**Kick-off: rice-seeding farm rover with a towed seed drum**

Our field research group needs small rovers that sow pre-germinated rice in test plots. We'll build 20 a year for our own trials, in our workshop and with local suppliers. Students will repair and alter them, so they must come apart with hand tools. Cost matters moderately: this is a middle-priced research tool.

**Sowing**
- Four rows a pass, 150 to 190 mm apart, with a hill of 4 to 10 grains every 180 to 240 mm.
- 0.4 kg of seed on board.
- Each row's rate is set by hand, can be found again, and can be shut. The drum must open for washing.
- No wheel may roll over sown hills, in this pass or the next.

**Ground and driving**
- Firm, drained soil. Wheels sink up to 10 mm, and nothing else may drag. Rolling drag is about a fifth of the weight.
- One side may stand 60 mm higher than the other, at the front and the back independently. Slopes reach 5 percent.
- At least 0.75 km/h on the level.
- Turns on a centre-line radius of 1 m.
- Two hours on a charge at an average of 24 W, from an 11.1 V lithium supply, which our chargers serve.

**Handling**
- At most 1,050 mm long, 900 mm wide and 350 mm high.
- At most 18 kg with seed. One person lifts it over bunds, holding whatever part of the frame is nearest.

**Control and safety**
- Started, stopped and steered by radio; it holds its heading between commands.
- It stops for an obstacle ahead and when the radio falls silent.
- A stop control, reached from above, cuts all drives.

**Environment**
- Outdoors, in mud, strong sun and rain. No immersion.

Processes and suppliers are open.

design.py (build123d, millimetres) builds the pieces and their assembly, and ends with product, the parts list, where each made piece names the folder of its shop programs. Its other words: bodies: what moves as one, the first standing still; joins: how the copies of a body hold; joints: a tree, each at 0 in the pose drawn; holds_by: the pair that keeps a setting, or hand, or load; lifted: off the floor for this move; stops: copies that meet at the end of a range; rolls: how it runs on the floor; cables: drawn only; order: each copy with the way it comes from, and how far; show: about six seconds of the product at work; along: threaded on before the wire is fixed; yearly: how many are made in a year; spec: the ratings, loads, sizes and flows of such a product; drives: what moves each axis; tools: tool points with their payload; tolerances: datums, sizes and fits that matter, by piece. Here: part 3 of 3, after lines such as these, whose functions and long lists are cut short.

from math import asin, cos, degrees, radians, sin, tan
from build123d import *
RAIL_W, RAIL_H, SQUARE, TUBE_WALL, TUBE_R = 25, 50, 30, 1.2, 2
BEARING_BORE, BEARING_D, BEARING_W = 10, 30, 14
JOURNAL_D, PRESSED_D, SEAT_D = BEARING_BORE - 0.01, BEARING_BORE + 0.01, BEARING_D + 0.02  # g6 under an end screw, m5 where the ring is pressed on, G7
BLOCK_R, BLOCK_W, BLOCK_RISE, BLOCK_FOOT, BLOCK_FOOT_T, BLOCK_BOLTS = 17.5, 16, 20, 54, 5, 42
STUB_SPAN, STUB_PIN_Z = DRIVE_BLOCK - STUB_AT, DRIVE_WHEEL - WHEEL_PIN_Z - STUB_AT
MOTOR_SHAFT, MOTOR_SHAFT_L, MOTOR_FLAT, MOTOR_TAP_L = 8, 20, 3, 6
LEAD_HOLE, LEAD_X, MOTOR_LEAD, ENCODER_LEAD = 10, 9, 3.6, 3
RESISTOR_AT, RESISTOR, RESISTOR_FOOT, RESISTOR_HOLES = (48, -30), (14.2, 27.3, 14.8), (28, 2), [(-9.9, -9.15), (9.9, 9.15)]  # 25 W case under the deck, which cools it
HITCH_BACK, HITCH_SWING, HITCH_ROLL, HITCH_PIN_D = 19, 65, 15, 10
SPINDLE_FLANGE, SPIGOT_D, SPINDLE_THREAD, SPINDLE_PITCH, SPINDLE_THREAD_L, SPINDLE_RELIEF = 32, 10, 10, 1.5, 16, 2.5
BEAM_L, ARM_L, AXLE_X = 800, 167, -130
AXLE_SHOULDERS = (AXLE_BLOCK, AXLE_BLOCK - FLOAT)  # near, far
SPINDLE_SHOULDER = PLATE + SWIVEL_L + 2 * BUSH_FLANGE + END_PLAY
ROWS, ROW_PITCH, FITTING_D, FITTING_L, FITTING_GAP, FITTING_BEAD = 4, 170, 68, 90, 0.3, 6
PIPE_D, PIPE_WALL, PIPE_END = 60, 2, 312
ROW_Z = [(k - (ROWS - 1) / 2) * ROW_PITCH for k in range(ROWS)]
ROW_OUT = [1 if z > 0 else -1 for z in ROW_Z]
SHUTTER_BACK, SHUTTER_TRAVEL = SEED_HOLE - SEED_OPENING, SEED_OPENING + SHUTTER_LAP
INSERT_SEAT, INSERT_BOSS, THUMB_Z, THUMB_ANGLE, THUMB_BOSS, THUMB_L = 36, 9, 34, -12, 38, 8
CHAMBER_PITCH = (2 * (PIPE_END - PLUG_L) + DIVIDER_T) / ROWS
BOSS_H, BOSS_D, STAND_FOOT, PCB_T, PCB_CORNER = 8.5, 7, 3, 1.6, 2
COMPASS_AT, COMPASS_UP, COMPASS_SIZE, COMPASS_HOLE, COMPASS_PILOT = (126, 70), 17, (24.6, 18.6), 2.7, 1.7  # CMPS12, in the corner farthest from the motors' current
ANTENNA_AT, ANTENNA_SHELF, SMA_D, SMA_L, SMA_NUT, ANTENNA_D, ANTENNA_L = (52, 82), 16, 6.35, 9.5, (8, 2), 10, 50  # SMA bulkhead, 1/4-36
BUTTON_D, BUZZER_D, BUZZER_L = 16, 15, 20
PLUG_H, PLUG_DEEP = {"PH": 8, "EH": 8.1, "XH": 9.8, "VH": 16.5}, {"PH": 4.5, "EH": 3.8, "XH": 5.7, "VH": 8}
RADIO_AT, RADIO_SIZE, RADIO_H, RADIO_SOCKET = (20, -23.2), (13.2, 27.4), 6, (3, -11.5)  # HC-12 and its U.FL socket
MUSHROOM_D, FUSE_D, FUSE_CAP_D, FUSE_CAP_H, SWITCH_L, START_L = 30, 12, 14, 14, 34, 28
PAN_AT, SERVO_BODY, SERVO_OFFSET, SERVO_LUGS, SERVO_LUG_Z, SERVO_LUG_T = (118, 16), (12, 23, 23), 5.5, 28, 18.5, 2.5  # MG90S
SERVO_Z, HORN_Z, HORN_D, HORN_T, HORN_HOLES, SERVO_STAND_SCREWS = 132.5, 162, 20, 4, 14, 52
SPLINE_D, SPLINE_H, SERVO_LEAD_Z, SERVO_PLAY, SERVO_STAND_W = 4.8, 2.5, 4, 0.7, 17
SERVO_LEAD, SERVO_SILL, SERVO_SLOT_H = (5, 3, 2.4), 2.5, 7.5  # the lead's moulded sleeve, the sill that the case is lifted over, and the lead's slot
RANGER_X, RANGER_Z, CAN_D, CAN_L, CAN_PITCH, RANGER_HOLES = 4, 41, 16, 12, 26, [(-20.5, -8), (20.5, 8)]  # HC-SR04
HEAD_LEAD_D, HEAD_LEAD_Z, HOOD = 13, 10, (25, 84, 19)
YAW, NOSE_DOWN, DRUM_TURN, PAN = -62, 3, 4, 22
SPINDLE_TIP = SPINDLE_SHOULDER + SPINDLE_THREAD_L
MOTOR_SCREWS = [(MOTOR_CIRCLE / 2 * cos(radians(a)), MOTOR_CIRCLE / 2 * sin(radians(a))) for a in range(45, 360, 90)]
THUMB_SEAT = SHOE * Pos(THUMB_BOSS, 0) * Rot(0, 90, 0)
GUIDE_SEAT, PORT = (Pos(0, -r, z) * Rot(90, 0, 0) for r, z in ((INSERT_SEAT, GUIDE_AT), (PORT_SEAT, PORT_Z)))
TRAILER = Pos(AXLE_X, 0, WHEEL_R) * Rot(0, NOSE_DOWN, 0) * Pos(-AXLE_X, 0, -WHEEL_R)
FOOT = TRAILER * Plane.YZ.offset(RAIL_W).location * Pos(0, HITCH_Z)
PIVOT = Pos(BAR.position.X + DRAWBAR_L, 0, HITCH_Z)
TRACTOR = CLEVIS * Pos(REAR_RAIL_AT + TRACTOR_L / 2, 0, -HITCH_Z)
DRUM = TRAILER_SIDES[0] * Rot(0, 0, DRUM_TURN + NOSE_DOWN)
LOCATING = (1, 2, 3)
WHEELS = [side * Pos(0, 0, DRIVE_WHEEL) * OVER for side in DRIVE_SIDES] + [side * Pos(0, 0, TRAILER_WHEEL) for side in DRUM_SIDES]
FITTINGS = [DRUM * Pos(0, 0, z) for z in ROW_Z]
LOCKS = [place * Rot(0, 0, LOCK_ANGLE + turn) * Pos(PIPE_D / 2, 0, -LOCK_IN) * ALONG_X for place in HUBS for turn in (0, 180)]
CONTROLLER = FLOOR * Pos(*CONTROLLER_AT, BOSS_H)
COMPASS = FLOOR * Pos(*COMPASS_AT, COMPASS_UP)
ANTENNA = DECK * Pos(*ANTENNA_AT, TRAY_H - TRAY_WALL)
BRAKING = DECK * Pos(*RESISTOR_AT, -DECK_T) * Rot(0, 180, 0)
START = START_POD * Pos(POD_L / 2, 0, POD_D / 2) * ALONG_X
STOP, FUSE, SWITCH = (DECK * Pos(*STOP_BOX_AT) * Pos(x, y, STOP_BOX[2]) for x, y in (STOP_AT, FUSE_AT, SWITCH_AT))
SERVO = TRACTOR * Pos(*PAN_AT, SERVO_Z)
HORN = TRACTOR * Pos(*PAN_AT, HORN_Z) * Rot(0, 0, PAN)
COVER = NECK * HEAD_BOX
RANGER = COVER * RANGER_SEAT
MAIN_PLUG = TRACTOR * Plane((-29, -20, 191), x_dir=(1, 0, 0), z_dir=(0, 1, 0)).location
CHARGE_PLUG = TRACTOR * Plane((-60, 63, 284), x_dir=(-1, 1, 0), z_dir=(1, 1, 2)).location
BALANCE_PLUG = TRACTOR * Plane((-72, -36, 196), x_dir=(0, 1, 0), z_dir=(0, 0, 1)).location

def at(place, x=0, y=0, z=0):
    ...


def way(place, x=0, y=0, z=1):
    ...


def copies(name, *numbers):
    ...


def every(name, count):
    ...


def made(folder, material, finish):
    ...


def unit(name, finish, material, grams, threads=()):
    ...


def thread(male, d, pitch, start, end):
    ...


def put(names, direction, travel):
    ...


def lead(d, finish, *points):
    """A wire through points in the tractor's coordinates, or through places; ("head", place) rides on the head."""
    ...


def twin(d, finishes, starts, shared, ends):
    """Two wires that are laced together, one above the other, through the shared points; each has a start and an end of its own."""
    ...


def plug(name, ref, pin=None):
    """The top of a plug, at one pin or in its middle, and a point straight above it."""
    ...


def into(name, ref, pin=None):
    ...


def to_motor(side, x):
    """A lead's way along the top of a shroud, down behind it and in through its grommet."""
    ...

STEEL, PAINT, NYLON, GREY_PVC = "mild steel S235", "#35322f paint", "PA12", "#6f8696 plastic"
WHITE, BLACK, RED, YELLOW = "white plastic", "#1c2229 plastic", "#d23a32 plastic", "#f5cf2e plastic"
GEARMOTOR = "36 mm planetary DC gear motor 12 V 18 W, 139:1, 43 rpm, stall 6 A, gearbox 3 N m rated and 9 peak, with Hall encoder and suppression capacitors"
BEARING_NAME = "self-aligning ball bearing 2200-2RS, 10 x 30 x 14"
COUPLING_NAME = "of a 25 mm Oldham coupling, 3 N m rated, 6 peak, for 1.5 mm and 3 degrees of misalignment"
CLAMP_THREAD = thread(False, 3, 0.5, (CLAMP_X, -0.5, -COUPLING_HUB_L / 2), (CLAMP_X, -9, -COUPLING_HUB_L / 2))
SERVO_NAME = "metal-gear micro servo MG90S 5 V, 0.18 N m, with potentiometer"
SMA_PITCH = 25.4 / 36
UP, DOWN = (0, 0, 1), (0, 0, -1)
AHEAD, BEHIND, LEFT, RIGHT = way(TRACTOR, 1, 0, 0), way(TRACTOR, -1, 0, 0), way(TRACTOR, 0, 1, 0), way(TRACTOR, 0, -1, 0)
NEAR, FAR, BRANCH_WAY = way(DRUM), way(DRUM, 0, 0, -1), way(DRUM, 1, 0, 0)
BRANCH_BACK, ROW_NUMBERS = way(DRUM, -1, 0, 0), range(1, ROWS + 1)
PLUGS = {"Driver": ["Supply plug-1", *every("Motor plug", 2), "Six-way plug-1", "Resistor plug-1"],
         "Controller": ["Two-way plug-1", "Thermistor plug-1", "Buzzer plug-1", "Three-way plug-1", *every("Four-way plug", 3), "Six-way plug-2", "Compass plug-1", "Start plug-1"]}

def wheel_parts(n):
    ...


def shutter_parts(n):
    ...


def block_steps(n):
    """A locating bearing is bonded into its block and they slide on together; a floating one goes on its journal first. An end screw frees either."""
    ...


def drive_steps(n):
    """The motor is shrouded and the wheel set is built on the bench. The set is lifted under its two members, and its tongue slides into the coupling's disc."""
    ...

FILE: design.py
def drum_steps():
    """Spacers and dividers are stacked on the axle against the pinned hub. The pipe, with its shutters on, is slid over them, and the other hub shuts them in."""
    shell = [{"put": ["Drum pipe-1"]}]
    for n in ROW_NUMBERS:
        shell += [{"group": f"shutter {n}", "steps": [
                      {"put": [f"Drum fitting-{n}"]}, put(f"Insert-{2 * n + 1}", way(DRUM * THUMB_SEAT), 10), put(f"Insert-{2 * n + 2}", way(DRUM * GUIDE_SEAT), 10),
                      put(f"Seed spout-{2 * n - 1}", BRANCH_WAY, 14), put(f"Seed spout-{2 * n}", BRANCH_BACK, 14),
                      {"put": [f"Clamp shoe-{n}"], "path": [way(DRUM * THUMB_SEAT, 0, 0, -10), way(DRUM, 0, 0, 25)]}]},
                  put(f"@shutter {n}", NEAR, PIPE_END + FITTING_L - ROW_Z[n - 1])]
    shell += [put(every("Guide screw, thread lock", ROWS), way(DRUM * GUIDE_SEAT), 10), put(every("Thumb screw", ROWS), way(DRUM * THUMB_SEAT), 10),
              put(every("Filling cap", ROWS), way(DRUM * PORT), 10)]
    stack = [name for n in ROW_NUMBERS for name in (f"Row spacer-{n}", f"Row divider-{n}")][-2::-1]
    return [
        {"put": ["Axle-1"]}, put("Drum hub-1", NEAR, 110), put("Spring pin-4", BRANCH_WAY, 30),
        *[put(name, FAR, BEAM_L - k * CHAMBER_PITCH / 2) for k, name in enumerate(stack)],
        {"group": "pipe", "steps": shell}, put("@pipe", FAR, BEAM_L), put("Drum hub-2", FAR, 110),
        *[put(f"Drum screw-{n}", way(place), 12) for n, place in enumerate(LOCKS, 1)],
        {"group": "wheel 3", "steps": [{"put": ["Wheel centre-3"]}, put("Tyre-3", NEAR, 40)]},
        put("@wheel 3", NEAR, 90), put("Spring pin-3", BRANCH_WAY, 30),
        put("Collar-1", FAR, 75), put("Set screw, thread lock-1", BRANCH_WAY, 12),
        {"group": "wheel 4", "steps": [{"put": ["Idler centre-1"]}, put("Tyre-4", FAR, 40), put("Wheel bush-1", NEAR, 40), put("Wheel bush-2", FAR, 15)]},
        put("@wheel 4", FAR, 90), put("Collar-2", FAR, 40), put("Set screw, thread lock-2", BRANCH_WAY, 12),
        *block_steps(3), *block_steps(4)]


product = {
    "name": "Rice-seeding farm rover with towed seed drum",
    "yearly": 20,
    "pieces": {
        "Rail": made("rail", STEEL, "#23292f paint"),
        "End member": made("end_member", STEEL, PAINT),
        "Motor bracket": made("motor_bracket", STEEL, PAINT),
        "Rear rail": made("rear_rail", STEEL, "#23292f paint"),
        "Swivel sleeve": made("swivel_sleeve", STEEL, "#23292f paint"),
        "Hitch clevis": made("hitch_clevis", STEEL, "#23292f zinc steel"),
        "Hitch spindle": {**made("hitch_spindle", STEEL, "#23292f zinc steel"),
                          "threads": [thread(True, SPINDLE_THREAD, SPINDLE_PITCH, (0, 0, SPINDLE_TIP), (0, 0, SPINDLE_SHOULDER + SPINDLE_RELIEF))]},
        "Cross beam": made("cross_beam", STEEL, "#3d3631 paint"),
        "Trailer arm": made("trailer_arm", STEEL, "#3d3631 paint"),
        "Drawbar": made("drawbar", STEEL, "#22323f paint"),
        "Drawbar foot": made("drawbar_foot", STEEL, "#22323f paint"),
        "Hitch sleeve": made("hitch_sleeve", STEEL, "#22323f paint"),
        "Hitch bush": made("hitch_bush", "acetal (POM)", BLACK),
        "Deck": made("deck", "aluminium 5052-H32", "aluminium"),
        "Deck post": made("deck_post", "aluminium 6061-T6", "aluminium"),
        "Block sleeve": made("block_sleeve", "free-cutting steel 11SMnPb30", "zinc steel"),
        "Foot sleeve": made("foot_sleeve", "free-cutting steel 11SMnPb30", "zinc steel"),
        "Bearing block": made("bearing_block", STEEL, "#15191c paint"),
        "Wheel centre": made("wheel_centre", "aluminium 6061-T6", "#5b5e60 anodised aluminium"),
        "Idler centre": made("idler_centre", "aluminium 6061-T6", "#5b5e60 anodised aluminium"),
        "Tyre": made("tyre", "rubber NR", "#47484a rubber"),
        "Stub shaft": made("stub_shaft", "steel C45", "zinc steel"),
        "Motor shroud": made("motor_shroud", NYLON, BLACK),
        "Axle": made("axle", "steel C45", "zinc steel"),
        "Collar": made("collar", "free-cutting steel 11SMnPb30", "zinc steel"),
        "Wheel bush": made("wheel_bush", "acetal (POM)", BLACK),
        "Drum fitting": made("drum_fitting", NYLON, WHITE),
        "Swivel bush": made("wheel_bush", "acetal (POM)", BLACK),
        "Drum pipe": made("drum_pipe", "PVC", GREY_PVC),
        "Row divider": made("row_divider", "PVC", GREY_PVC),
        "Row spacer": made("row_spacer", "PVC", GREY_PVC),
        "Clamp shoe": made("clamp_shoe", "aluminium 5052-H32", "aluminium"),
        "Drum hub": made("drum_hub", "PVC", "#33475a plastic"),
        "Seed spout": made("seed_spout", "PVC", "#27496b plastic"),
        "Tray": made("tray", NYLON, RED),
        "Tray strap": made("tray_strap", "ASA", "#d9cfbd plastic"),
        "Driver stand": made("driver_stand", NYLON, RED),
        "Servo stand": made("servo_stand", NYLON, WHITE),
        "Buzzer pod": made("buzzer_pod", NYLON, WHITE),
        "Start pod": made("start_pod", NYLON, WHITE),
        "Stop box": made("stop_box", NYLON, YELLOW),
        "Battery box": made("battery_box", NYLON, BLACK),
        "Battery bar": made("battery_bar", "aluminium 5052-H32", "#f7d93a paint"),
        "Battery pad": made("battery_pad", "foam", "black foam"),
        "Battery ribbon": made("battery_ribbon", "PET", BLACK),
        "Head frame": made("head_frame", NYLON, BLACK),
        "Head cover": made("head_cover", NYLON, BLACK),
        "Head band": made("head_band", "ASA", "#d5d8dc plastic"),
        "Controller board": made("controller_board", "FR4", YELLOW),
        "Driver board": made("driver_board", "FR4", WHITE),
        "Gearmotor": unit(GEARMOTOR, "steel", "steel", 420, [thread(False, 3, 0.5, (x, y, 0), (x, y, -MOTOR_TAP_L)) for x, y in MOTOR_SCREWS]),
        "Gearmotor shaft": unit(GEARMOTOR, "steel", "steel", 14),
        "Motor coupling hub": unit(f"clamp hub with 8 mm D bore {COUPLING_NAME}", "anodised aluminium", "aluminium", 12, [CLAMP_THREAD]),
        "Shaft coupling hub": unit(f"clamp hub with 10 mm D bore {COUPLING_NAME}", "anodised aluminium", "aluminium", 11, [CLAMP_THREAD]),
        "Coupling disc": unit(f"disc {COUPLING_NAME}", "black plastic", "acetal (POM)", 6),
        "Shaft seal": unit("V-ring VA-8", "black rubber", "rubber NBR", 0.3),
        "Shroud seal": {"bought": "ORING 36x2.5", "finish": "black rubber", "material": "rubber EPDM"},
        "Motor lead grommet": unit("sealing grommet IP67, hole 10, panel 2.5, for a 3.6 mm lead", "black rubber", "rubber EPDM", 1),
        "Encoder lead grommet": unit("sealing grommet IP67, hole 10, panel 2.5, for a 3 mm lead", "black rubber", "rubber EPDM", 1),
        "Pan servo": unit(SERVO_NAME, "black plastic", "ABS", 12),
        "Pan servo spline": unit(SERVO_NAME, "brass", "brass", 1, [thread(False, 2, 0.4, (0, 0, SPLINE_H), (0, 0, SPLINE_H - 6))]),
        "Horn": unit("round aluminium horn, 20 mm, for a 20-tooth spline", "#8a7a66 anodised aluminium", "aluminium", 3, [thread(False, 2, 0.4, (0, s * HORN_HOLES / 2, HORN_T), (0, s * HORN_HOLES / 2, 0)) for s in (-1, 1)]),
        "Ultrasonic ranger": unit("ultrasonic range sensor HC-SR04, 5 V 15 mA, 40 kHz", "#77726a paint", "FR4", 9),
        "Converter": unit("potted step-down converter, 12 V to 5 V 3 A", BLACK, "ABS", 35),
        "Battery": unit("lithium-polymer battery 3S2P 11.1 V 6 Ah, 34 x 52 x 104, with protection board and thermistor", "black plastic", "ABS", 390),
        "Main plug": unit("XT60 plug and socket, 30 A", YELLOW, "PA6", 7),
        "Charge plug": unit("XT60 socket, 30 A", YELLOW, "PA6", 4),
        "Balance plug": unit("JST XH plug, 4-way", WHITE, "PA6", 1),
        "Fuse holder": unit("panel fuse holder M12 x 1, IP65, with twist cap and 5 x 20 fuse, 10 A", BLACK, "PA6", 8, [thread(True, FUSE_D, 1, (0, 0, 0), (0, 0, -10))]),
        "Fuse holder nut": unit("panel nut M12 x 1", BLACK, "PA6", 1, [thread(False, FUSE_D, 1, (0, 0, 0), (0, 0, -3))]),
        "Stop button": unit("emergency stop button M16 x 1, 30 mm mushroom, twist to release, normally closed, 10 A 24 V, IP65", RED, "PA6", 20, [thread(True, BUTTON_D, 1, (0, 0, 0), (0, 0, -12))]),
        "Button nut": unit("panel nut M16 x 1", BLACK, "PA6", 1, [thread(False, BUTTON_D, 1, (0, 0, 0), (0, 0, -3))]),
        "Main switch": unit("latching on-off push switch M16 x 1, 10 A 24 V, IP65", BLACK, "PA6", 12, [thread(True, BUTTON_D, 1, (0, 0, 0), (0, 0, -12))]),
        "Start button": unit("16 mm momentary push button, normally open, gold contacts, IP67, with potted lead", "#8a4a3c plastic", "PA6", 10),
        "Compass": unit("tilt-compensated gyro compass sensor CMPS12, 5 V 18 mA, I2C, varnished", "#e9c65a plastic", "FR4", 3),
        "Antenna": unit("433 MHz helical stub antenna, 10 x 50, SMA plug, IP65", "black rubber", "ABS", 7, [thread(False, SMA_D, SMA_PITCH, (0, 0, -4), (0, 0, 0))]),
        "Antenna socket": unit("SMA bulkhead socket with 50 ohm lead and U.FL plug", "brass", "brass", 4, [thread(True, SMA_D, SMA_PITCH, (0, 0, SMA_L), (0, 0, 0))]),
        "Antenna nut": unit("SMA panel nut 1/4-36", "brass", "brass", 0.4, [thread(False, SMA_D, SMA_PITCH, (0, 0, 0), (0, 0, -SMA_NUT[1]))]),
        "Braking resistor": unit("aluminium-housed braking resistor 10 ohm 25 W, potted, with two flying leads", "#c9a24a anodised aluminium", "aluminium", 16),
        "Filling cap": unit("blanking plug with pull tab, hole 30, panel 3", "#27496b rubber", "rubber EPDM", 4),
        "Buzzer": unit("sealed piezo buzzer 5 V 10 mA, 15 x 20, with lead", "#9a4a44 plastic", "PA6", 4),
        "Supply plug": unit("JST VH socket and plug, 4-way, 10 A", WHITE, "PA6", 3),
        "Resistor plug": unit("JST EH socket and plug, 2-way, 3 A", WHITE, "PA6", 1),
        "Start plug": unit("JST EH socket and plug, 3-way, 3 A", WHITE, "PA6", 1),
        "Compass plug": unit("JST PH socket and plug, 5-way, 2 A", WHITE, "PA6", 1),
        "Motor plug": unit("JST VH socket and plug, 2-way, 10 A", "#27496b plastic", "PA6", 2),
        "Two-way plug": unit("JST XH socket and plug, 2-way, 3 A", WHITE, "PA6", 1),
        "Three-way plug": unit("JST XH socket and plug, 3-way, 3 A", WHITE, "PA6", 1),
        "Four-way plug": unit("JST PH socket and plug, 4-way, 2 A", WHITE, "PA6", 1),
        "Thermistor plug": unit("JST PH socket and plug, 2-way, 2 A", WHITE, "PA6", 1),
        "Buzzer plug": unit("JST PH socket and plug, 3-way, 2 A", WHITE, "PA6", 1),
        "Six-way plug": unit("JST XH socket and plug, 6-way, 3 A", WHITE, "PA6", 1),
        "Grommet": unit("cable grommet, hole 14, panel 5", "black rubber", "rubber EPDM", 1),
        "Spring pin": unit("spring pin ISO 8752 4 x 28", "steel", "stainless spring steel 301", 2),
        "Swing stop pin": unit("spring pin ISO 8752 6 x 28", "steel", "stainless spring steel 301", 4),
        "Roll stop pin": unit("spring pin ISO 8752 6 x 40", "steel", "stainless spring steel 301", 6),
        "Thumb screw": unit("knurled thumb screw M3 x 8, A2", "stainless steel", "stainless steel 304", 2, [thread(True, 3, 0.5, (0, 0, 0), (0, 0, -THUMB_L))]),
        "End washer": unit("large washer ISO 7093 M5", "zinc steel", "steel", 1.5),
        "Hitch pin": unit("shoulder screw ISO 7379 10 x 50, M8, A2", "stainless steel", "stainless steel 304", 45, [thread(True, 8, 1.25, (0, 0, -RAIL_H), (0, 0, -RAIL_H - 13))]),
        "Bearing outer ring": unit(BEARING_NAME, "#15191c steel", "bearing steel 100Cr6", 36), "Bearing inner ring": unit(BEARING_NAME, "steel", "bearing steel 100Cr6", 12),
        "Insert": {"bought": "INSERT M3x4"},
        # A2 stainless, so that no magnet sits on the compass or swings over it
        "Compass screw": {"bought": "TAPPING 2.2x6.5", "finish": "stainless steel"}, "Head screw": {"bought": "TAPPING 2.9x9.5", "finish": "stainless steel"},
        **{name: {"bought": standard, "finish": "zinc steel"} for name, standard in {
            "Block screw, thread lock": "ISO7380 M5x35", "End screw, thread lock": "ISO7380 M5x10", "Spindle washer": "ISO7089 M10", "Spindle nut": "ISO7040 M10",
            "Motor screw, thread lock": "ISO4762 M3x8", "Guide screw, thread lock": "ISO4762 M3x8", "Clamp screw, thread lock": "ISO4762 M3x10",
            "Bar screw": "ISO4762 M3x6", "Resistor screw, thread lock": "ISO4762 M3x6", "Horn screw, thread lock": "ISO4762 M2x6", "Set screw, thread lock": "ISO4026 M5x6",
            "Deck bolt": "ISO4017 M5x70", "Deck washer": "ISO7089 M5", "Deck nut": "ISO7040 M5",
            "Foot bolt": "ISO4017 M6x40", "Foot washer": "ISO7089 M6", "Foot nut": "ISO7040 M6",
            "Hitch washer": "ISO7089 M8", "Hitch nut": "ISO7040 M8", "Tray screw": "ISO7380 M4x10", "Box screw": "ISO7380 M4x8", "Wave washer": "DIN137 M4",
            **dict.fromkeys(("Board screw", "Converter screw", "Pod screw", "Drum screw", "Shroud screw"), "TAPPING 2.9x9.5"),
            **dict.fromkeys(("Servo screw", "Ranger screw"), "TAPPING 1.9x6.5")}.items()},
    },
    "bodies": {
        "tractor": ["Rear rail-1"],
        "right wheel": wheel_parts(1),
        "left wheel": wheel_parts(2),
        "head": ["Pan servo spline-1", "Horn-1", "Head frame-1", "Head cover-1", "Ultrasonic ranger-1", *every("Horn screw, thread lock", 3), *every("Ranger screw", 2), *every("Head screw", 4), *every("Head band", 2)],
        "clevis": ["Hitch clevis-1", "Hitch spindle-1", "Spindle washer-1", "Spindle nut-1", "Hitch pin-1", "Hitch washer-1", "Hitch nut-1"],
        "trailer": ["Cross beam-1", "Drawbar-1", "Drawbar foot-1", "Hitch sleeve-1", "Swing stop pin-1", *every("Trailer arm", 2), *every("Hitch bush", 2), *every("Foot bolt", 4), *every("Foot washer", 4),
                    *every("Foot nut", 4), *copies("Bearing block", 3, 4), *copies("Bearing outer ring", 3, 4), *copies("Block screw, thread lock", 5, 6, 7, 8),
                    *copies("Block sleeve", 5, 6, 7, 8), *every("Foot sleeve", 4)],
        "drum": ["Axle-1", "Wheel centre-3", "Tyre-3", "Drum pipe-1", *every("Row divider", ROWS - 1), *every("Row spacer", ROWS), *every("Drum hub", 2), *every("Drum screw", 4),
                 *every("Collar", 2), *every("Set screw, thread lock", 2), *[f"{name}-{n}" for name in ("Spring pin", "Bearing inner ring", "End washer", "End screw, thread lock") for n in (3, 4)]],
        **{f"shutter {n}": shutter_parts(n) for n in ROW_NUMBERS},
        "idler wheel": ["Idler centre-1", "Tyre-4", *every("Wheel bush", 2)],
    },
    "joins": [
        # MIG fillet welds
        *[[part, rail, "weld"] for part in every("End member", 4) + every("Motor bracket", 2) for rail in ("Rear rail-1", "Rail-1")],
        ["Swivel sleeve-1", "Rear rail-1", "weld"], ["Hitch spindle-1", "Hitch clevis-1", "weld"],
        *[[arm, "Cross beam-1", "weld"] for arm in every("Trailer arm", 2)],
        ["Drawbar foot-1", "Drawbar-1", "weld"], ["Hitch sleeve-1", "Drawbar-1", "weld"],
        *[[f"Bearing outer ring-{n}", f"Bearing block-{n}", "glue"] for n in LOCATING],  # retaining compound
        *[[f"Bearing inner ring-{n + 4}", f"Stub shaft-{n}", "press"] for n in (1, 2)],
        *[[f"Block sleeve-{2 * n + k}", tube_copy, "glue"] for k in (1, 2)  # a drop of adhesive keeps each sleeve in its tube
          for n, tube_copy in enumerate([*every("End member", 2), *every("Trailer arm", 2), *copies("End member", 3, 4)])],
        *[[f"Tyre-{n}", centre, "glue"] for n, centre in enumerate([*every("Wheel centre", 3), "Idler centre-1"], 1)],
        *[[f"Spring pin-{n}", part, "press"] for n, shaft in enumerate(["Stub shaft-1", "Stub shaft-2", "Axle-1"], 1) for part in (shaft, f"Wheel centre-{n}")],
        ["Spring pin-4", "Axle-1", "press"], ["Spring pin-4", "Drum hub-1", "press"],
        *[[part, "Hitch sleeve-1", "press"] for part in every("Hitch bush", 2)],
        *[[part, "Idler centre-1", "press"] for part in every("Wheel bush", 2)],
        *[[part, "Swivel sleeve-1", "press"] for part in every("Swivel bush", 2)],
        ["Roll stop pin-1", "Rear rail-1", "press"], ["Swing stop pin-1", "Drawbar-1", "press"],
        *[[f"Shaft seal-{n}", f"Gearmotor shaft-{n}", "press"] for n in (1, 2)],
        *[[f"{hub}-{n}", f"{shaft}-{n}", "clamp"] for n in (1, 2) for hub, shaft in (("Motor coupling hub", "Gearmotor shaft"), ("Shaft coupling hub", "Stub shaft"))],
        *[[f"Seed spout-{n + 1}", f"Drum fitting-{n // 2 + 1}", "glue"] for n in range(2 * ROWS)],
        *[[f"Filling cap-{n}", f"Drum fitting-{n}", "snap"] for n in ROW_NUMBERS],
        *[[strap, part, "glue"] for strap in every("Tray strap", 2) for part in ("Tray-1", "Deck-1")],
        *[[band, "Head cover-1", "glue"] for band in every("Head band", 2)],
        *[[f"Insert-{2 * n + k}", part, "press"] for n, part in enumerate(["Battery box-1", *every("Drum fitting", ROWS)]) for k in (1, 2)],  # knurled and melted in
        *[[part, f"{name} board-1", "solder"] for name, parts in PLUGS.items() for part in parts],  # only the socket is soldered, and its plug pulls out
        ["Horn-1", "Pan servo spline-1", "press"],  # a push fit on 20 teeth, held by its screw
        ["Battery pad-1", "Battery bar-1", "glue"], ["Battery pad-2", "Battery box-1", "glue"],
        ["Battery ribbon-1", "Battery-1", "glue"], ["Buzzer-1", "Buzzer pod-1", "glue"], ["Start button-1", "Start pod-1", "glue"],
    ],
    "joints": [
        {"name": "right wheel", "type": "hinge", "on": "tractor", "moves": "right wheel", "at": at(WHEELS[0]), "axis": LEFT},
        {"name": "left wheel", "type": "hinge", "on": "tractor", "moves": "left wheel", "at": at(WHEELS[1]), "axis": LEFT},
        {"name": "head pan", "type": "hinge", "on": "tractor", "moves": "head", "at": at(HORN), "axis": UP, "range": [-90 - PAN, 90 - PAN]},
        {"name": "hitch roll", "type": "hinge", "on": "tractor", "moves": "clevis", "at": at(PIVOT), "axis": AHEAD, "range": [-HITCH_ROLL, HITCH_ROLL], "lifted": True},
        {"name": "hitch", "type": "hinge", "on": "clevis", "moves": "trailer", "at": at(PIVOT), "axis": UP, "range": [YAW - HITCH_SWING, YAW + HITCH_SWING]},
        {"name": "drum", "type": "hinge", "on": "trailer", "moves": "drum", "at": at(DRUM), "axis": FAR},
        {"name": "idler wheel", "type": "hinge", "on": "drum", "moves": "idler wheel", "at": at(WHEELS[3]), "axis": FAR},
        *[{"name": f"shutter {n}", "type": "slide", "on": "drum", "moves": f"shutter {n}", "at": at(place), "axis": way(DRUM, 0, 0, -out), "range": [-SHUTTER_BACK, SHUTTER_TRAVEL],
           "holds_by": [f"Clamp shoe-{n}", "Drum pipe-1"]} for n, place, out in zip(ROW_NUMBERS, FITTINGS, ROW_OUT)],
    ],
    "stops": [*[{"joint": "hitch", "at": YAW + s * HITCH_SWING, "between": ["Swing stop pin-1", "Hitch clevis-1"]} for s in (-1, 1)],
              *[{"joint": "hitch roll", "at": s * HITCH_ROLL, "between": ["Hitch clevis-1", "Roll stop pin-1"]} for s in (-1, 1)],
              *[{"joint": f"shutter {n}", "at": end, "between": [f"Guide screw, thread lock-{n}", "Drum pipe-1"]} for n in ROW_NUMBERS for end in (-SHUTTER_BACK, SHUTTER_TRAVEL)]],
    # A wheel gives 1.85 N m for each ampere over 0.25. At 11.1 V through the bridge it runs free at 235 degrees a second, at 205 with the 1 N m
    # that firm soil asks (0.8 A), and at 173 with its rated 2 N m (1.3 A). The bridge limits it to 4 N m (2.45 A), well short of the 4.3 A of a stall.
    "drives": [
        *[{"joint": f"{side} wheel", "by": [f"Gearmotor-{n}", f"Gearmotor shaft-{n}"], "rated": 2, "peak": 4, "speed": 230} for n, side in ((1, "right"), (2, "left"))],
        {"joint": "head pan", "by": ["Pan servo-1", "Pan servo spline-1"], "rated": 0.06, "peak": 0.18, "speed": 300},
    ],
    "tools": [{"on": "Drum pipe-1", "at": at(DRUM), "payload_kg": 0.4}],  # half a drum of seed
    "rolls": {"along": AHEAD, "wheels": [["right wheel", "Tyre-1"], ["left wheel", "Tyre-2"]]},
    # Rails and what they feed:
    #   11.1 V, 10 A: battery, main plug, fuse, stop button, main switch, driver J1, and from J1's outer pins the converter. The stop button cuts all three drives,
    #     and when it is released the controller waits for its start button. Nothing but the charge and balance plugs is joined to the battery ahead of the main plug.
    #     Plus and minus are laced together all the way, and keep to the rear of the deck, so that their field doesn't turn the compass.
    #   11.1 V motor rail, 4.9 A at most: driver J1. U1 drives the right motor through J2, U2 the left through J3; each limits at 2.45 A,
    #     and the controller shuts off a wheel whose encoder stands for half a second. When the rover is pushed the motors charge this rail:
    #     from 14.4 V a chopper, which needs no battery, switches the braking resistor across it through J5, 1.4 A.
    #   5 V, 3 A: converter to controller J1, the only two-way XH socket.
    #   Controller J2: four bridge inputs and the battery's voltage, divided down on the driver, to driver J4. J3, J4: right and left encoder. J5: pan servo, 0.7 A.
    #   J6: ranger. J7: the battery's thermistor. J8: the warning buzzer. J9: the gyro compass that holds the row. J10: the start button.
    #   A radio on the controller starts, stops and steers; a coaxial lead joins its U.FL socket to the antenna.
    "cables": [
        *twin(2.8, ("red", "black"), ([(-75, -38, 176), (-75, -47, 176)], [(-75, -38, 173), (-75, -47, 173)]), [(-73, -59, 184), (-60, -64, 195), (-42, -58, 194)],
              [[MAIN_PLUG * Pos(s * 3.6, 0, z) for z in (-23, -15)] for s in (1, -1)]),
        *twin(2.8, ("red", "black"), [[MAIN_PLUG * Pos(s * 3.6, 0, z) for z in (15, 22)] for s in (1, -1)], [(-32, 18, 184), (-34, 40, 174), (-34, 66, 164), (-39, 96, 140), (-43, 116, 129), (-43.5, 131, 128.5)],
              ([(-39, 145, 132), (-40, 160, 133), (-46, 169, 136), FUSE * Pos(0, 0, -25.5)],
               [(-39, 143, 127), (-42, 153, 127), (-50, 155, 127), (-57, 148, 127), (-55, 138, 127)])),
        lead(2.8, "red", FUSE * Pos(4.5, 0, -18), (-33, 168, 146), STOP * Pos(-3.5, 3, -24)),
        lead(2.8, "red", STOP * Pos(-3.5, -3, -24), (-31, 149, 138), SWITCH * Pos(3.5, 0, 2 - SWITCH_L)),
        *twin(2.8, ("#e8c9a8", "black"), ([SWITCH * Pos(-2, -3, 2 - SWITCH_L), (-52, 137, 131)], [(-55, 138, 127)]), [(-52, 128, 128.5), (-58, 116, 128.5), (-90, 92, 128.5), (-95, 30, 130), (-94, -26, 156),
              (-86, -52, 158), (-64, -57, 152), (-22, -60, 156), (10, -54, 174), (29, -36, 176)], ([(29, -21, 171), *into("Driver", "J1", 2)], [(31, -20, 169), *into("Driver", "J1", 3)])),
        *twin(2.2, ("red", "black"), ([*plug("Driver", "J1", 1), (30, -15, 174)], plug("Driver", "J1", 4)), [(30, -2, 169), (33, 10, 164), (33, 22, 156)],
              [[(x, 32, 144), (x, 38.5, 143)] for x in (34.5, 32)]),
        *[lead(1.6, "#e8a08c", *plug("Driver", "J5", pin), (19, -47, 157 + 2 * pin), (17, -64, 158 + 2 * pin), (15 + pin, -87, 156 + 2 * pin), (19 + 1.8 * pin, -91.2, 134), (19 + 1.8 * pin, -91.2, 118),
               (28 + 2 * pin, -84, 108), (44 + 2 * pin, -62, 111), BRAKING * Pos(3 - 2 * pin, -RESISTOR[1] / 2, RESISTOR[2] / 2)) for pin in (1, 2)],
        *[lead(1.6, colour, (x, 38.5, 143), (x, 33, 144), (x - 1, 29, 156), (x - 6, 23, 161), *into("Controller", "J1", pin)) for pin, x, colour in ((1, 50, "red"), (2, 53, "black"))],
        *[lead(1.5, colour, *plug("Controller", "J2", pin), (33, 2 * pin - 6, 176), (27, 2 * pin + 4, high), (22, 2 * pin + 16, high - 14), (22, 2 * pin + 2, 150), *into("Driver", "J4", pin))
          for pin, colour, high in ((1, "white", 206), (2, "orange", 190), (3, "white", 200), (4, "#e8a08c", 194), (5, "yellow", 186), (6, "orange", 184))],
        lead(MOTOR_LEAD, "red", *plug("Driver", "J2"), (28, -40, 164), (24, -62, 166), (20, -83, 158), (20, -87.5, 134), (20, -87.5, 118), (18, -76, 103), *to_motor(0, LEAD_X)),
        lead(ENCODER_LEAD, "#e8c9a8", *plug("Controller", "J3"), (42, -52, 162), (33, -73, 160), (25, -84, 146), (24, -86.5, 132), (24, -86.5, 118), (16, -74, 108), *to_motor(0, -LEAD_X)),
        lead(MOTOR_LEAD, "red", *plug("Driver", "J3"), (27, 30, 167), (18, 58, 166), (0, 92, 160), (-10, 109, 146), (-11.5, 112.5, 130), (-11.5, 112.5, 118), (-11, 103, 104), *to_motor(1, LEAD_X)),
        lead(ENCODER_LEAD, "#1d4468", *plug("Controller", "J4"), (62, 34, 159), (88, 68, 157), (104, 106, 156), (84, 152, 138), (58, 174, 129), (28, 166, 131), (12, 136, 144), (-3, 119, 143), (-8, 115.5, 130),
             (-8, 115.5, 118), (-3, 103, 105), *to_motor(1, -LEAD_X)),
        *[lead(1.4, colour, *plug("Controller", "J5", pin), (107, 1.5 * pin - 8, 157), (112, -30 + 1.5 * pin, 151), (126, -42 + 1.5 * pin, 146), (138 - 1.5 * pin, -32, 138 + 1.5 * pin), (127, -20, 135 + 1.5 * pin),
               *[SERVO * Pos(1.4 * (pin - 2), SERVO_OFFSET - SERVO_BODY[1] / 2 - SERVO_LEAD[1] - y, SERVO_LEAD_Z) for y in (9, 0)])
          for pin, colour in ((1, "#8a5a30"), (2, "orange"), (3, "#f2c24a"))],
        lead(2.6, "#f2c24a", *plug("Controller", "J9"), (69, 12, 157), (80, 34, 153), (96, 58, 149), (106, 69, 148), COMPASS * Pos(-COMPASS_SIZE[0] / 2, 0, PCB_T + 1.2)),
        *[lead(1.4, "#f2c24a", *plug("Controller", "J10", pin), (94 + side, -46, 158), (86 + side, -61, 158), (82 + side, -70, 150), (86, side - 68, 138), *[START * Pos(0, side, -START_L - z) for z in (8, 0)])
          for pin, side in ((1, -1), (3, 1))],
        lead(1.2, "#8b8f94", *[CONTROLLER * Pos(*RADIO_AT) * Pos(*RADIO_SOCKET, PCB_T + RADIO_H + z) for z in (0, 4)], (80, -38, 152), (72, -12, 152), (73, 18, 149), (70, 44, 148), (70, 68, 140), (62, 81, 131),
             ANTENNA * Pos(1, 0, -14), ANTENNA * Pos(0, 0, -8)),
        lead(3, "#f0c060", *plug("Controller", "J6"), (90, -22, 158), (74, -18, 160), (74, 0, 160), *[("head", COVER * Pos(x, 0, z)) for x, z in ((-31, -10), (-27, 3), (-14, HEAD_LEAD_Z), (-5, 19))],
             ("head", RANGER * Pos(0, -9, -5))),
        lead(2.6, "#e8a08c", (52, -67, 134.5), (35, -67, 134.5), (22, -68, 137), (12, -68, 147), (13, -56, 159), (27, -40, 161), *into("Controller", "J8")),
        lead(2.6, "#f2c24a", (-75, 66, 170), (-75, 77, 170), (-87, 86, 171), (-98, 72, 173), (-97, 20, 186), (-84, 12, 206), (-62, 27, 238), (-64, 34, 260), (-64, 51, 270), CHARGE_PLUG * Pos(-3.6, 0, -11)),
        lead(2.6, "#7a3c30", (-75, 66, 177), (-75, 77, 177), (-85, 85, 180), (-95, 72, 187), (-88, 58, 201), (-66, 52, 224), (-60, 61, 246), (-68, 58, 264), CHARGE_PLUG * Pos(3.6, 0, -11)),
        lead(2.6, "#f2c24a", (-75, 66, 163), (-75, 77, 163), (-88, 88, 165), (-101, 73, 170), (-100, 20, 185), (-86, 10, 207), (-68, 22, 236), (-55, 27, 237), (-32, 36, 214), (0, 38, 196), (26, 18, 172),
             *into("Controller", "J7")),
        lead(2.6, "red", (-75, -38, 181), (-75, -47, 181), (-82, -56, 190), (-80, -52, 208), (-73, -40, 211), BALANCE_PLUG * Pos(0, 0, PLUG_H["XH"] - 2)),
    ],
    "order": [
        {"put": ["Rear rail-1"]}, put("Swivel sleeve-1", BEHIND, 55), put(every("End member", 4) + every("Motor bracket", 2), AHEAD, 20), put("Rail-1", AHEAD, 20),
        put("Swivel bush-1", BEHIND, 15), put("Swivel bush-2", AHEAD, 15), put("Roll stop pin-1", BEHIND, 45),
        *drive_steps(1), *drive_steps(2),
        {"group": "trailer", "steps": [
            {"put": ["Cross beam-1"]}, put(every("Trailer arm", 2), way(TRAILER, -1, 0, 0), 20),
            put(every("Foot sleeve", 4), way(FOOT), 28), put(copies("Block sleeve", 5, 6, 7, 8), way(TRAILER, 0, 0, -1), 32),
            {"group": "drawbar", "steps": [{"put": ["Drawbar-1"]}, put("Drawbar foot-1", (-1, 0, 0), 20), put("Hitch sleeve-1", (1, 0, 0), 20), put("Hitch bush-1", UP, 20), put("Hitch bush-2", DOWN, 20)]},
            put("@drawbar", way(FOOT), 20), put(every("Foot washer", 4), way(FOOT, 0, 0, -1), 10), put(every("Foot bolt", 4), way(FOOT, 0, 0, -1), 45), put(every("Foot nut", 4), way(FOOT), 15),
            {"group": "drum", "steps": drum_steps()}, put("@drum", way(TRAILER, 0, 0, -1), 140), put(copies("Block screw, thread lock", 5, 6, 7, 8), way(TRAILER), 40),
            {"group": "clevis", "steps": [{"put": ["Hitch clevis-1"]}, put("Hitch spindle-1", AHEAD, 10)]},
            put("@clevis", AHEAD, 60), put("Hitch pin-1", UP, 70), put("Hitch washer-1", DOWN, 20), put("Hitch nut-1", DOWN, 20), put("Swing stop pin-1", UP, 35)]},
        put("@trailer", BEHIND, 80), put("Spindle washer-1", AHEAD, 18), put("Spindle nut-1", AHEAD, 18),
        put(every("Deck post", 4), UP, 55),
        {"group": "deck", "steps": [{"put": ["Deck-1"]}, put("Braking resistor-1", DOWN, 20), put(every("Resistor screw, thread lock", 2), DOWN, 20)]},
        put("@deck", UP, 30), put(every("Grommet", 2), UP, 10),
        put(every("Deck washer", 4), DOWN, 10), put(every("Deck bolt", 4), DOWN, 75), put(every("Deck nut", 4), UP, 15),
        {"group": "tray", "steps": [{"put": ["Tray-1"]}, {"put": ["Antenna socket-1"], "path": [[0, 0, -SMA_L - 1], way(TRACTOR, 0, -15, 0), [0, 0, 30]]}, put("Antenna nut-1", UP, 12)]},
        put("@tray", UP, 30),
        {"group": "driver", "steps": [{"put": ["Driver board-1"]}, put(PLUGS["Driver"], AHEAD, 20), put("Driver stand-1", BEHIND, 40), put(copies("Board screw", 1, 2, 3, 4), AHEAD, 12)]},
        put("@driver", UP, 40), put("Servo stand-1", UP, 30), put(every("Wave washer", 4), UP, 70), put(every("Tray screw", 4), UP, 70), put(every("Tray strap", 2), AHEAD, 25),
        {"group": "controller", "steps": [{"put": ["Controller board-1"]}, put(PLUGS["Controller"], UP, 15)]},
        put("@controller", UP, 60), put(copies("Board screw", 5, 6, 7, 8), UP, 12),
        put("Converter-1", UP, 30), put(every("Converter screw", 2), UP, 12), put("Compass-1", UP, 15), put(every("Compass screw", 2), UP, 12),
        {"group": "buzzer", "steps": [{"put": ["Buzzer pod-1"]}, put("Buzzer-1", AHEAD, 25)]},
        {"group": "start", "steps": [{"put": ["Start pod-1"]}, put("Start button-1", AHEAD, 40)]},
        put("@buzzer", RIGHT, 30), put("@start", RIGHT, 30), put(every("Pod screw", 2), UP, 12),
        {"group": "stop", "steps": [{"put": ["Stop box-1"]}, put("Main switch-1", UP, 40), put("Button nut-2", DOWN, 45), put("Fuse holder-1", UP, 30), put("Fuse holder nut-1", DOWN, 45),
                                    put("Stop button-1", UP, 30), put("Button nut-1", DOWN, 45)]},
        put("@stop", UP, 20), put(copies("Wave washer", 7, 8), UP, 40), put(copies("Box screw", 3, 4), UP, 40),
        {"put": ["Pan servo-1", "Pan servo spline-1"], "path": [[0, 0, SERVO_SILL + 0.5], way(TRACTOR, SERVO_STAND_W, 0, 0), [0, 0, 30]]},
        put(every("Servo screw", 2), UP, 20), put("Horn-1", UP, 10), put("Horn screw, thread lock-1", UP, 10),
        put("Head frame-1", UP, 10), put(copies("Horn screw, thread lock", 2, 3), UP, 25),
        {"group": "cover", "steps": [{"put": ["Head cover-1"]}, {"put": ["Ultrasonic ranger-1"], "path": [way(RANGER, 0, 0, -CAN_L), way(COVER, -30, 0, 0)]},
                                     put(every("Ranger screw", 2), way(RANGER, 0, 0, -1), 10)]},
        put("@cover", way(COVER, 1, 0, 0), 35), put(every("Head screw", 4), way(COVER, -1, 0, 0), 40),
        put("Head band-1", way(COVER, 0, -1, 0), 40), put("Head band-2", way(COVER, 0, 1, 0), 40),
        {"group": "battery box", "steps": [{"put": ["Battery box-1"]}, put(every("Insert", 2), UP, 10)]},
        put("@battery box", UP, 70), put(copies("Wave washer", 5, 6), UP, 70), put(every("Box screw", 2), UP, 70), put("Battery pad-2", UP, 65),
        {"group": "battery", "steps": [{"put": ["Battery-1"]}, put("Battery ribbon-1", BEHIND, 35)]}, put("@battery", UP, 65),
        {"group": "bar", "steps": [{"put": ["Battery bar-1"]}, put("Battery pad-1", DOWN, 10)]},
        put("@bar", UP, 10), put(every("Bar screw", 2), UP, 10), put(["Main plug-1", "Charge plug-1", "Balance plug-1"], UP, 20), put("Antenna-1", UP, 10),
    ],
    "show": [
        *[{"move": {"head pan": pan, **{f"shutter {n}": slid for n in ROW_NUMBERS}}, "seconds": 0.7} for pan, slid in ((-80, SHUTTER_TRAVEL), (45, 0))],
        {"move": {"roll": 450, "hitch": -31, "drum": 116, "idler wheel": 314, "head pan": -PAN}, "seconds": 1.9, "steady": True},
        {"move": {"roll": 1000, "hitch": -50, "drum": 470, "idler wheel": 502, "head pan": -50}, "seconds": 2.35, "steady": True},
        {"move": {"roll": 1200, "hitch": -53.5, "drum": 622, "idler wheel": 536, "head pan": -PAN}, "seconds": 0.85, "steady": True},
    ],
    "tolerances": {
        "Bearing block": {"general": "ISO 2768-mK", "datums": [[0, BLOCK_RISE, BLOCK_W / 2], [BLOCK_R - 1, 0, 0]],
                          "features": [{"at": [SEAT_D / 2, 0, BEARING_W / 2], "size": "JS7", "position": 0.1, "ra": 1.6}]},
        "Stub shaft": {"general": "ISO 2768-mK", "features": [{"at": [d / 2, 0, z], "size": "js6", "ra": 0.8} for d, z in ((JOURNAL_D, STUB_SPAN + BEARING_W / 2), (PRESSED_D, -BEARING_W / 2))]},
        "Axle": {"general": "ISO 2768-mK", "features": [{"at": [JOURNAL_D / 2, 0, s * (z + BEARING_W / 2)], "size": "js6", "ra": 0.8} for s, z in zip((1, -1), AXLE_SHOULDERS)]},
    },
    "spec": {"grams": 13500, "volts": 11.1, "watts": 24, "run_hours": 2, "use": "outdoor"},
}
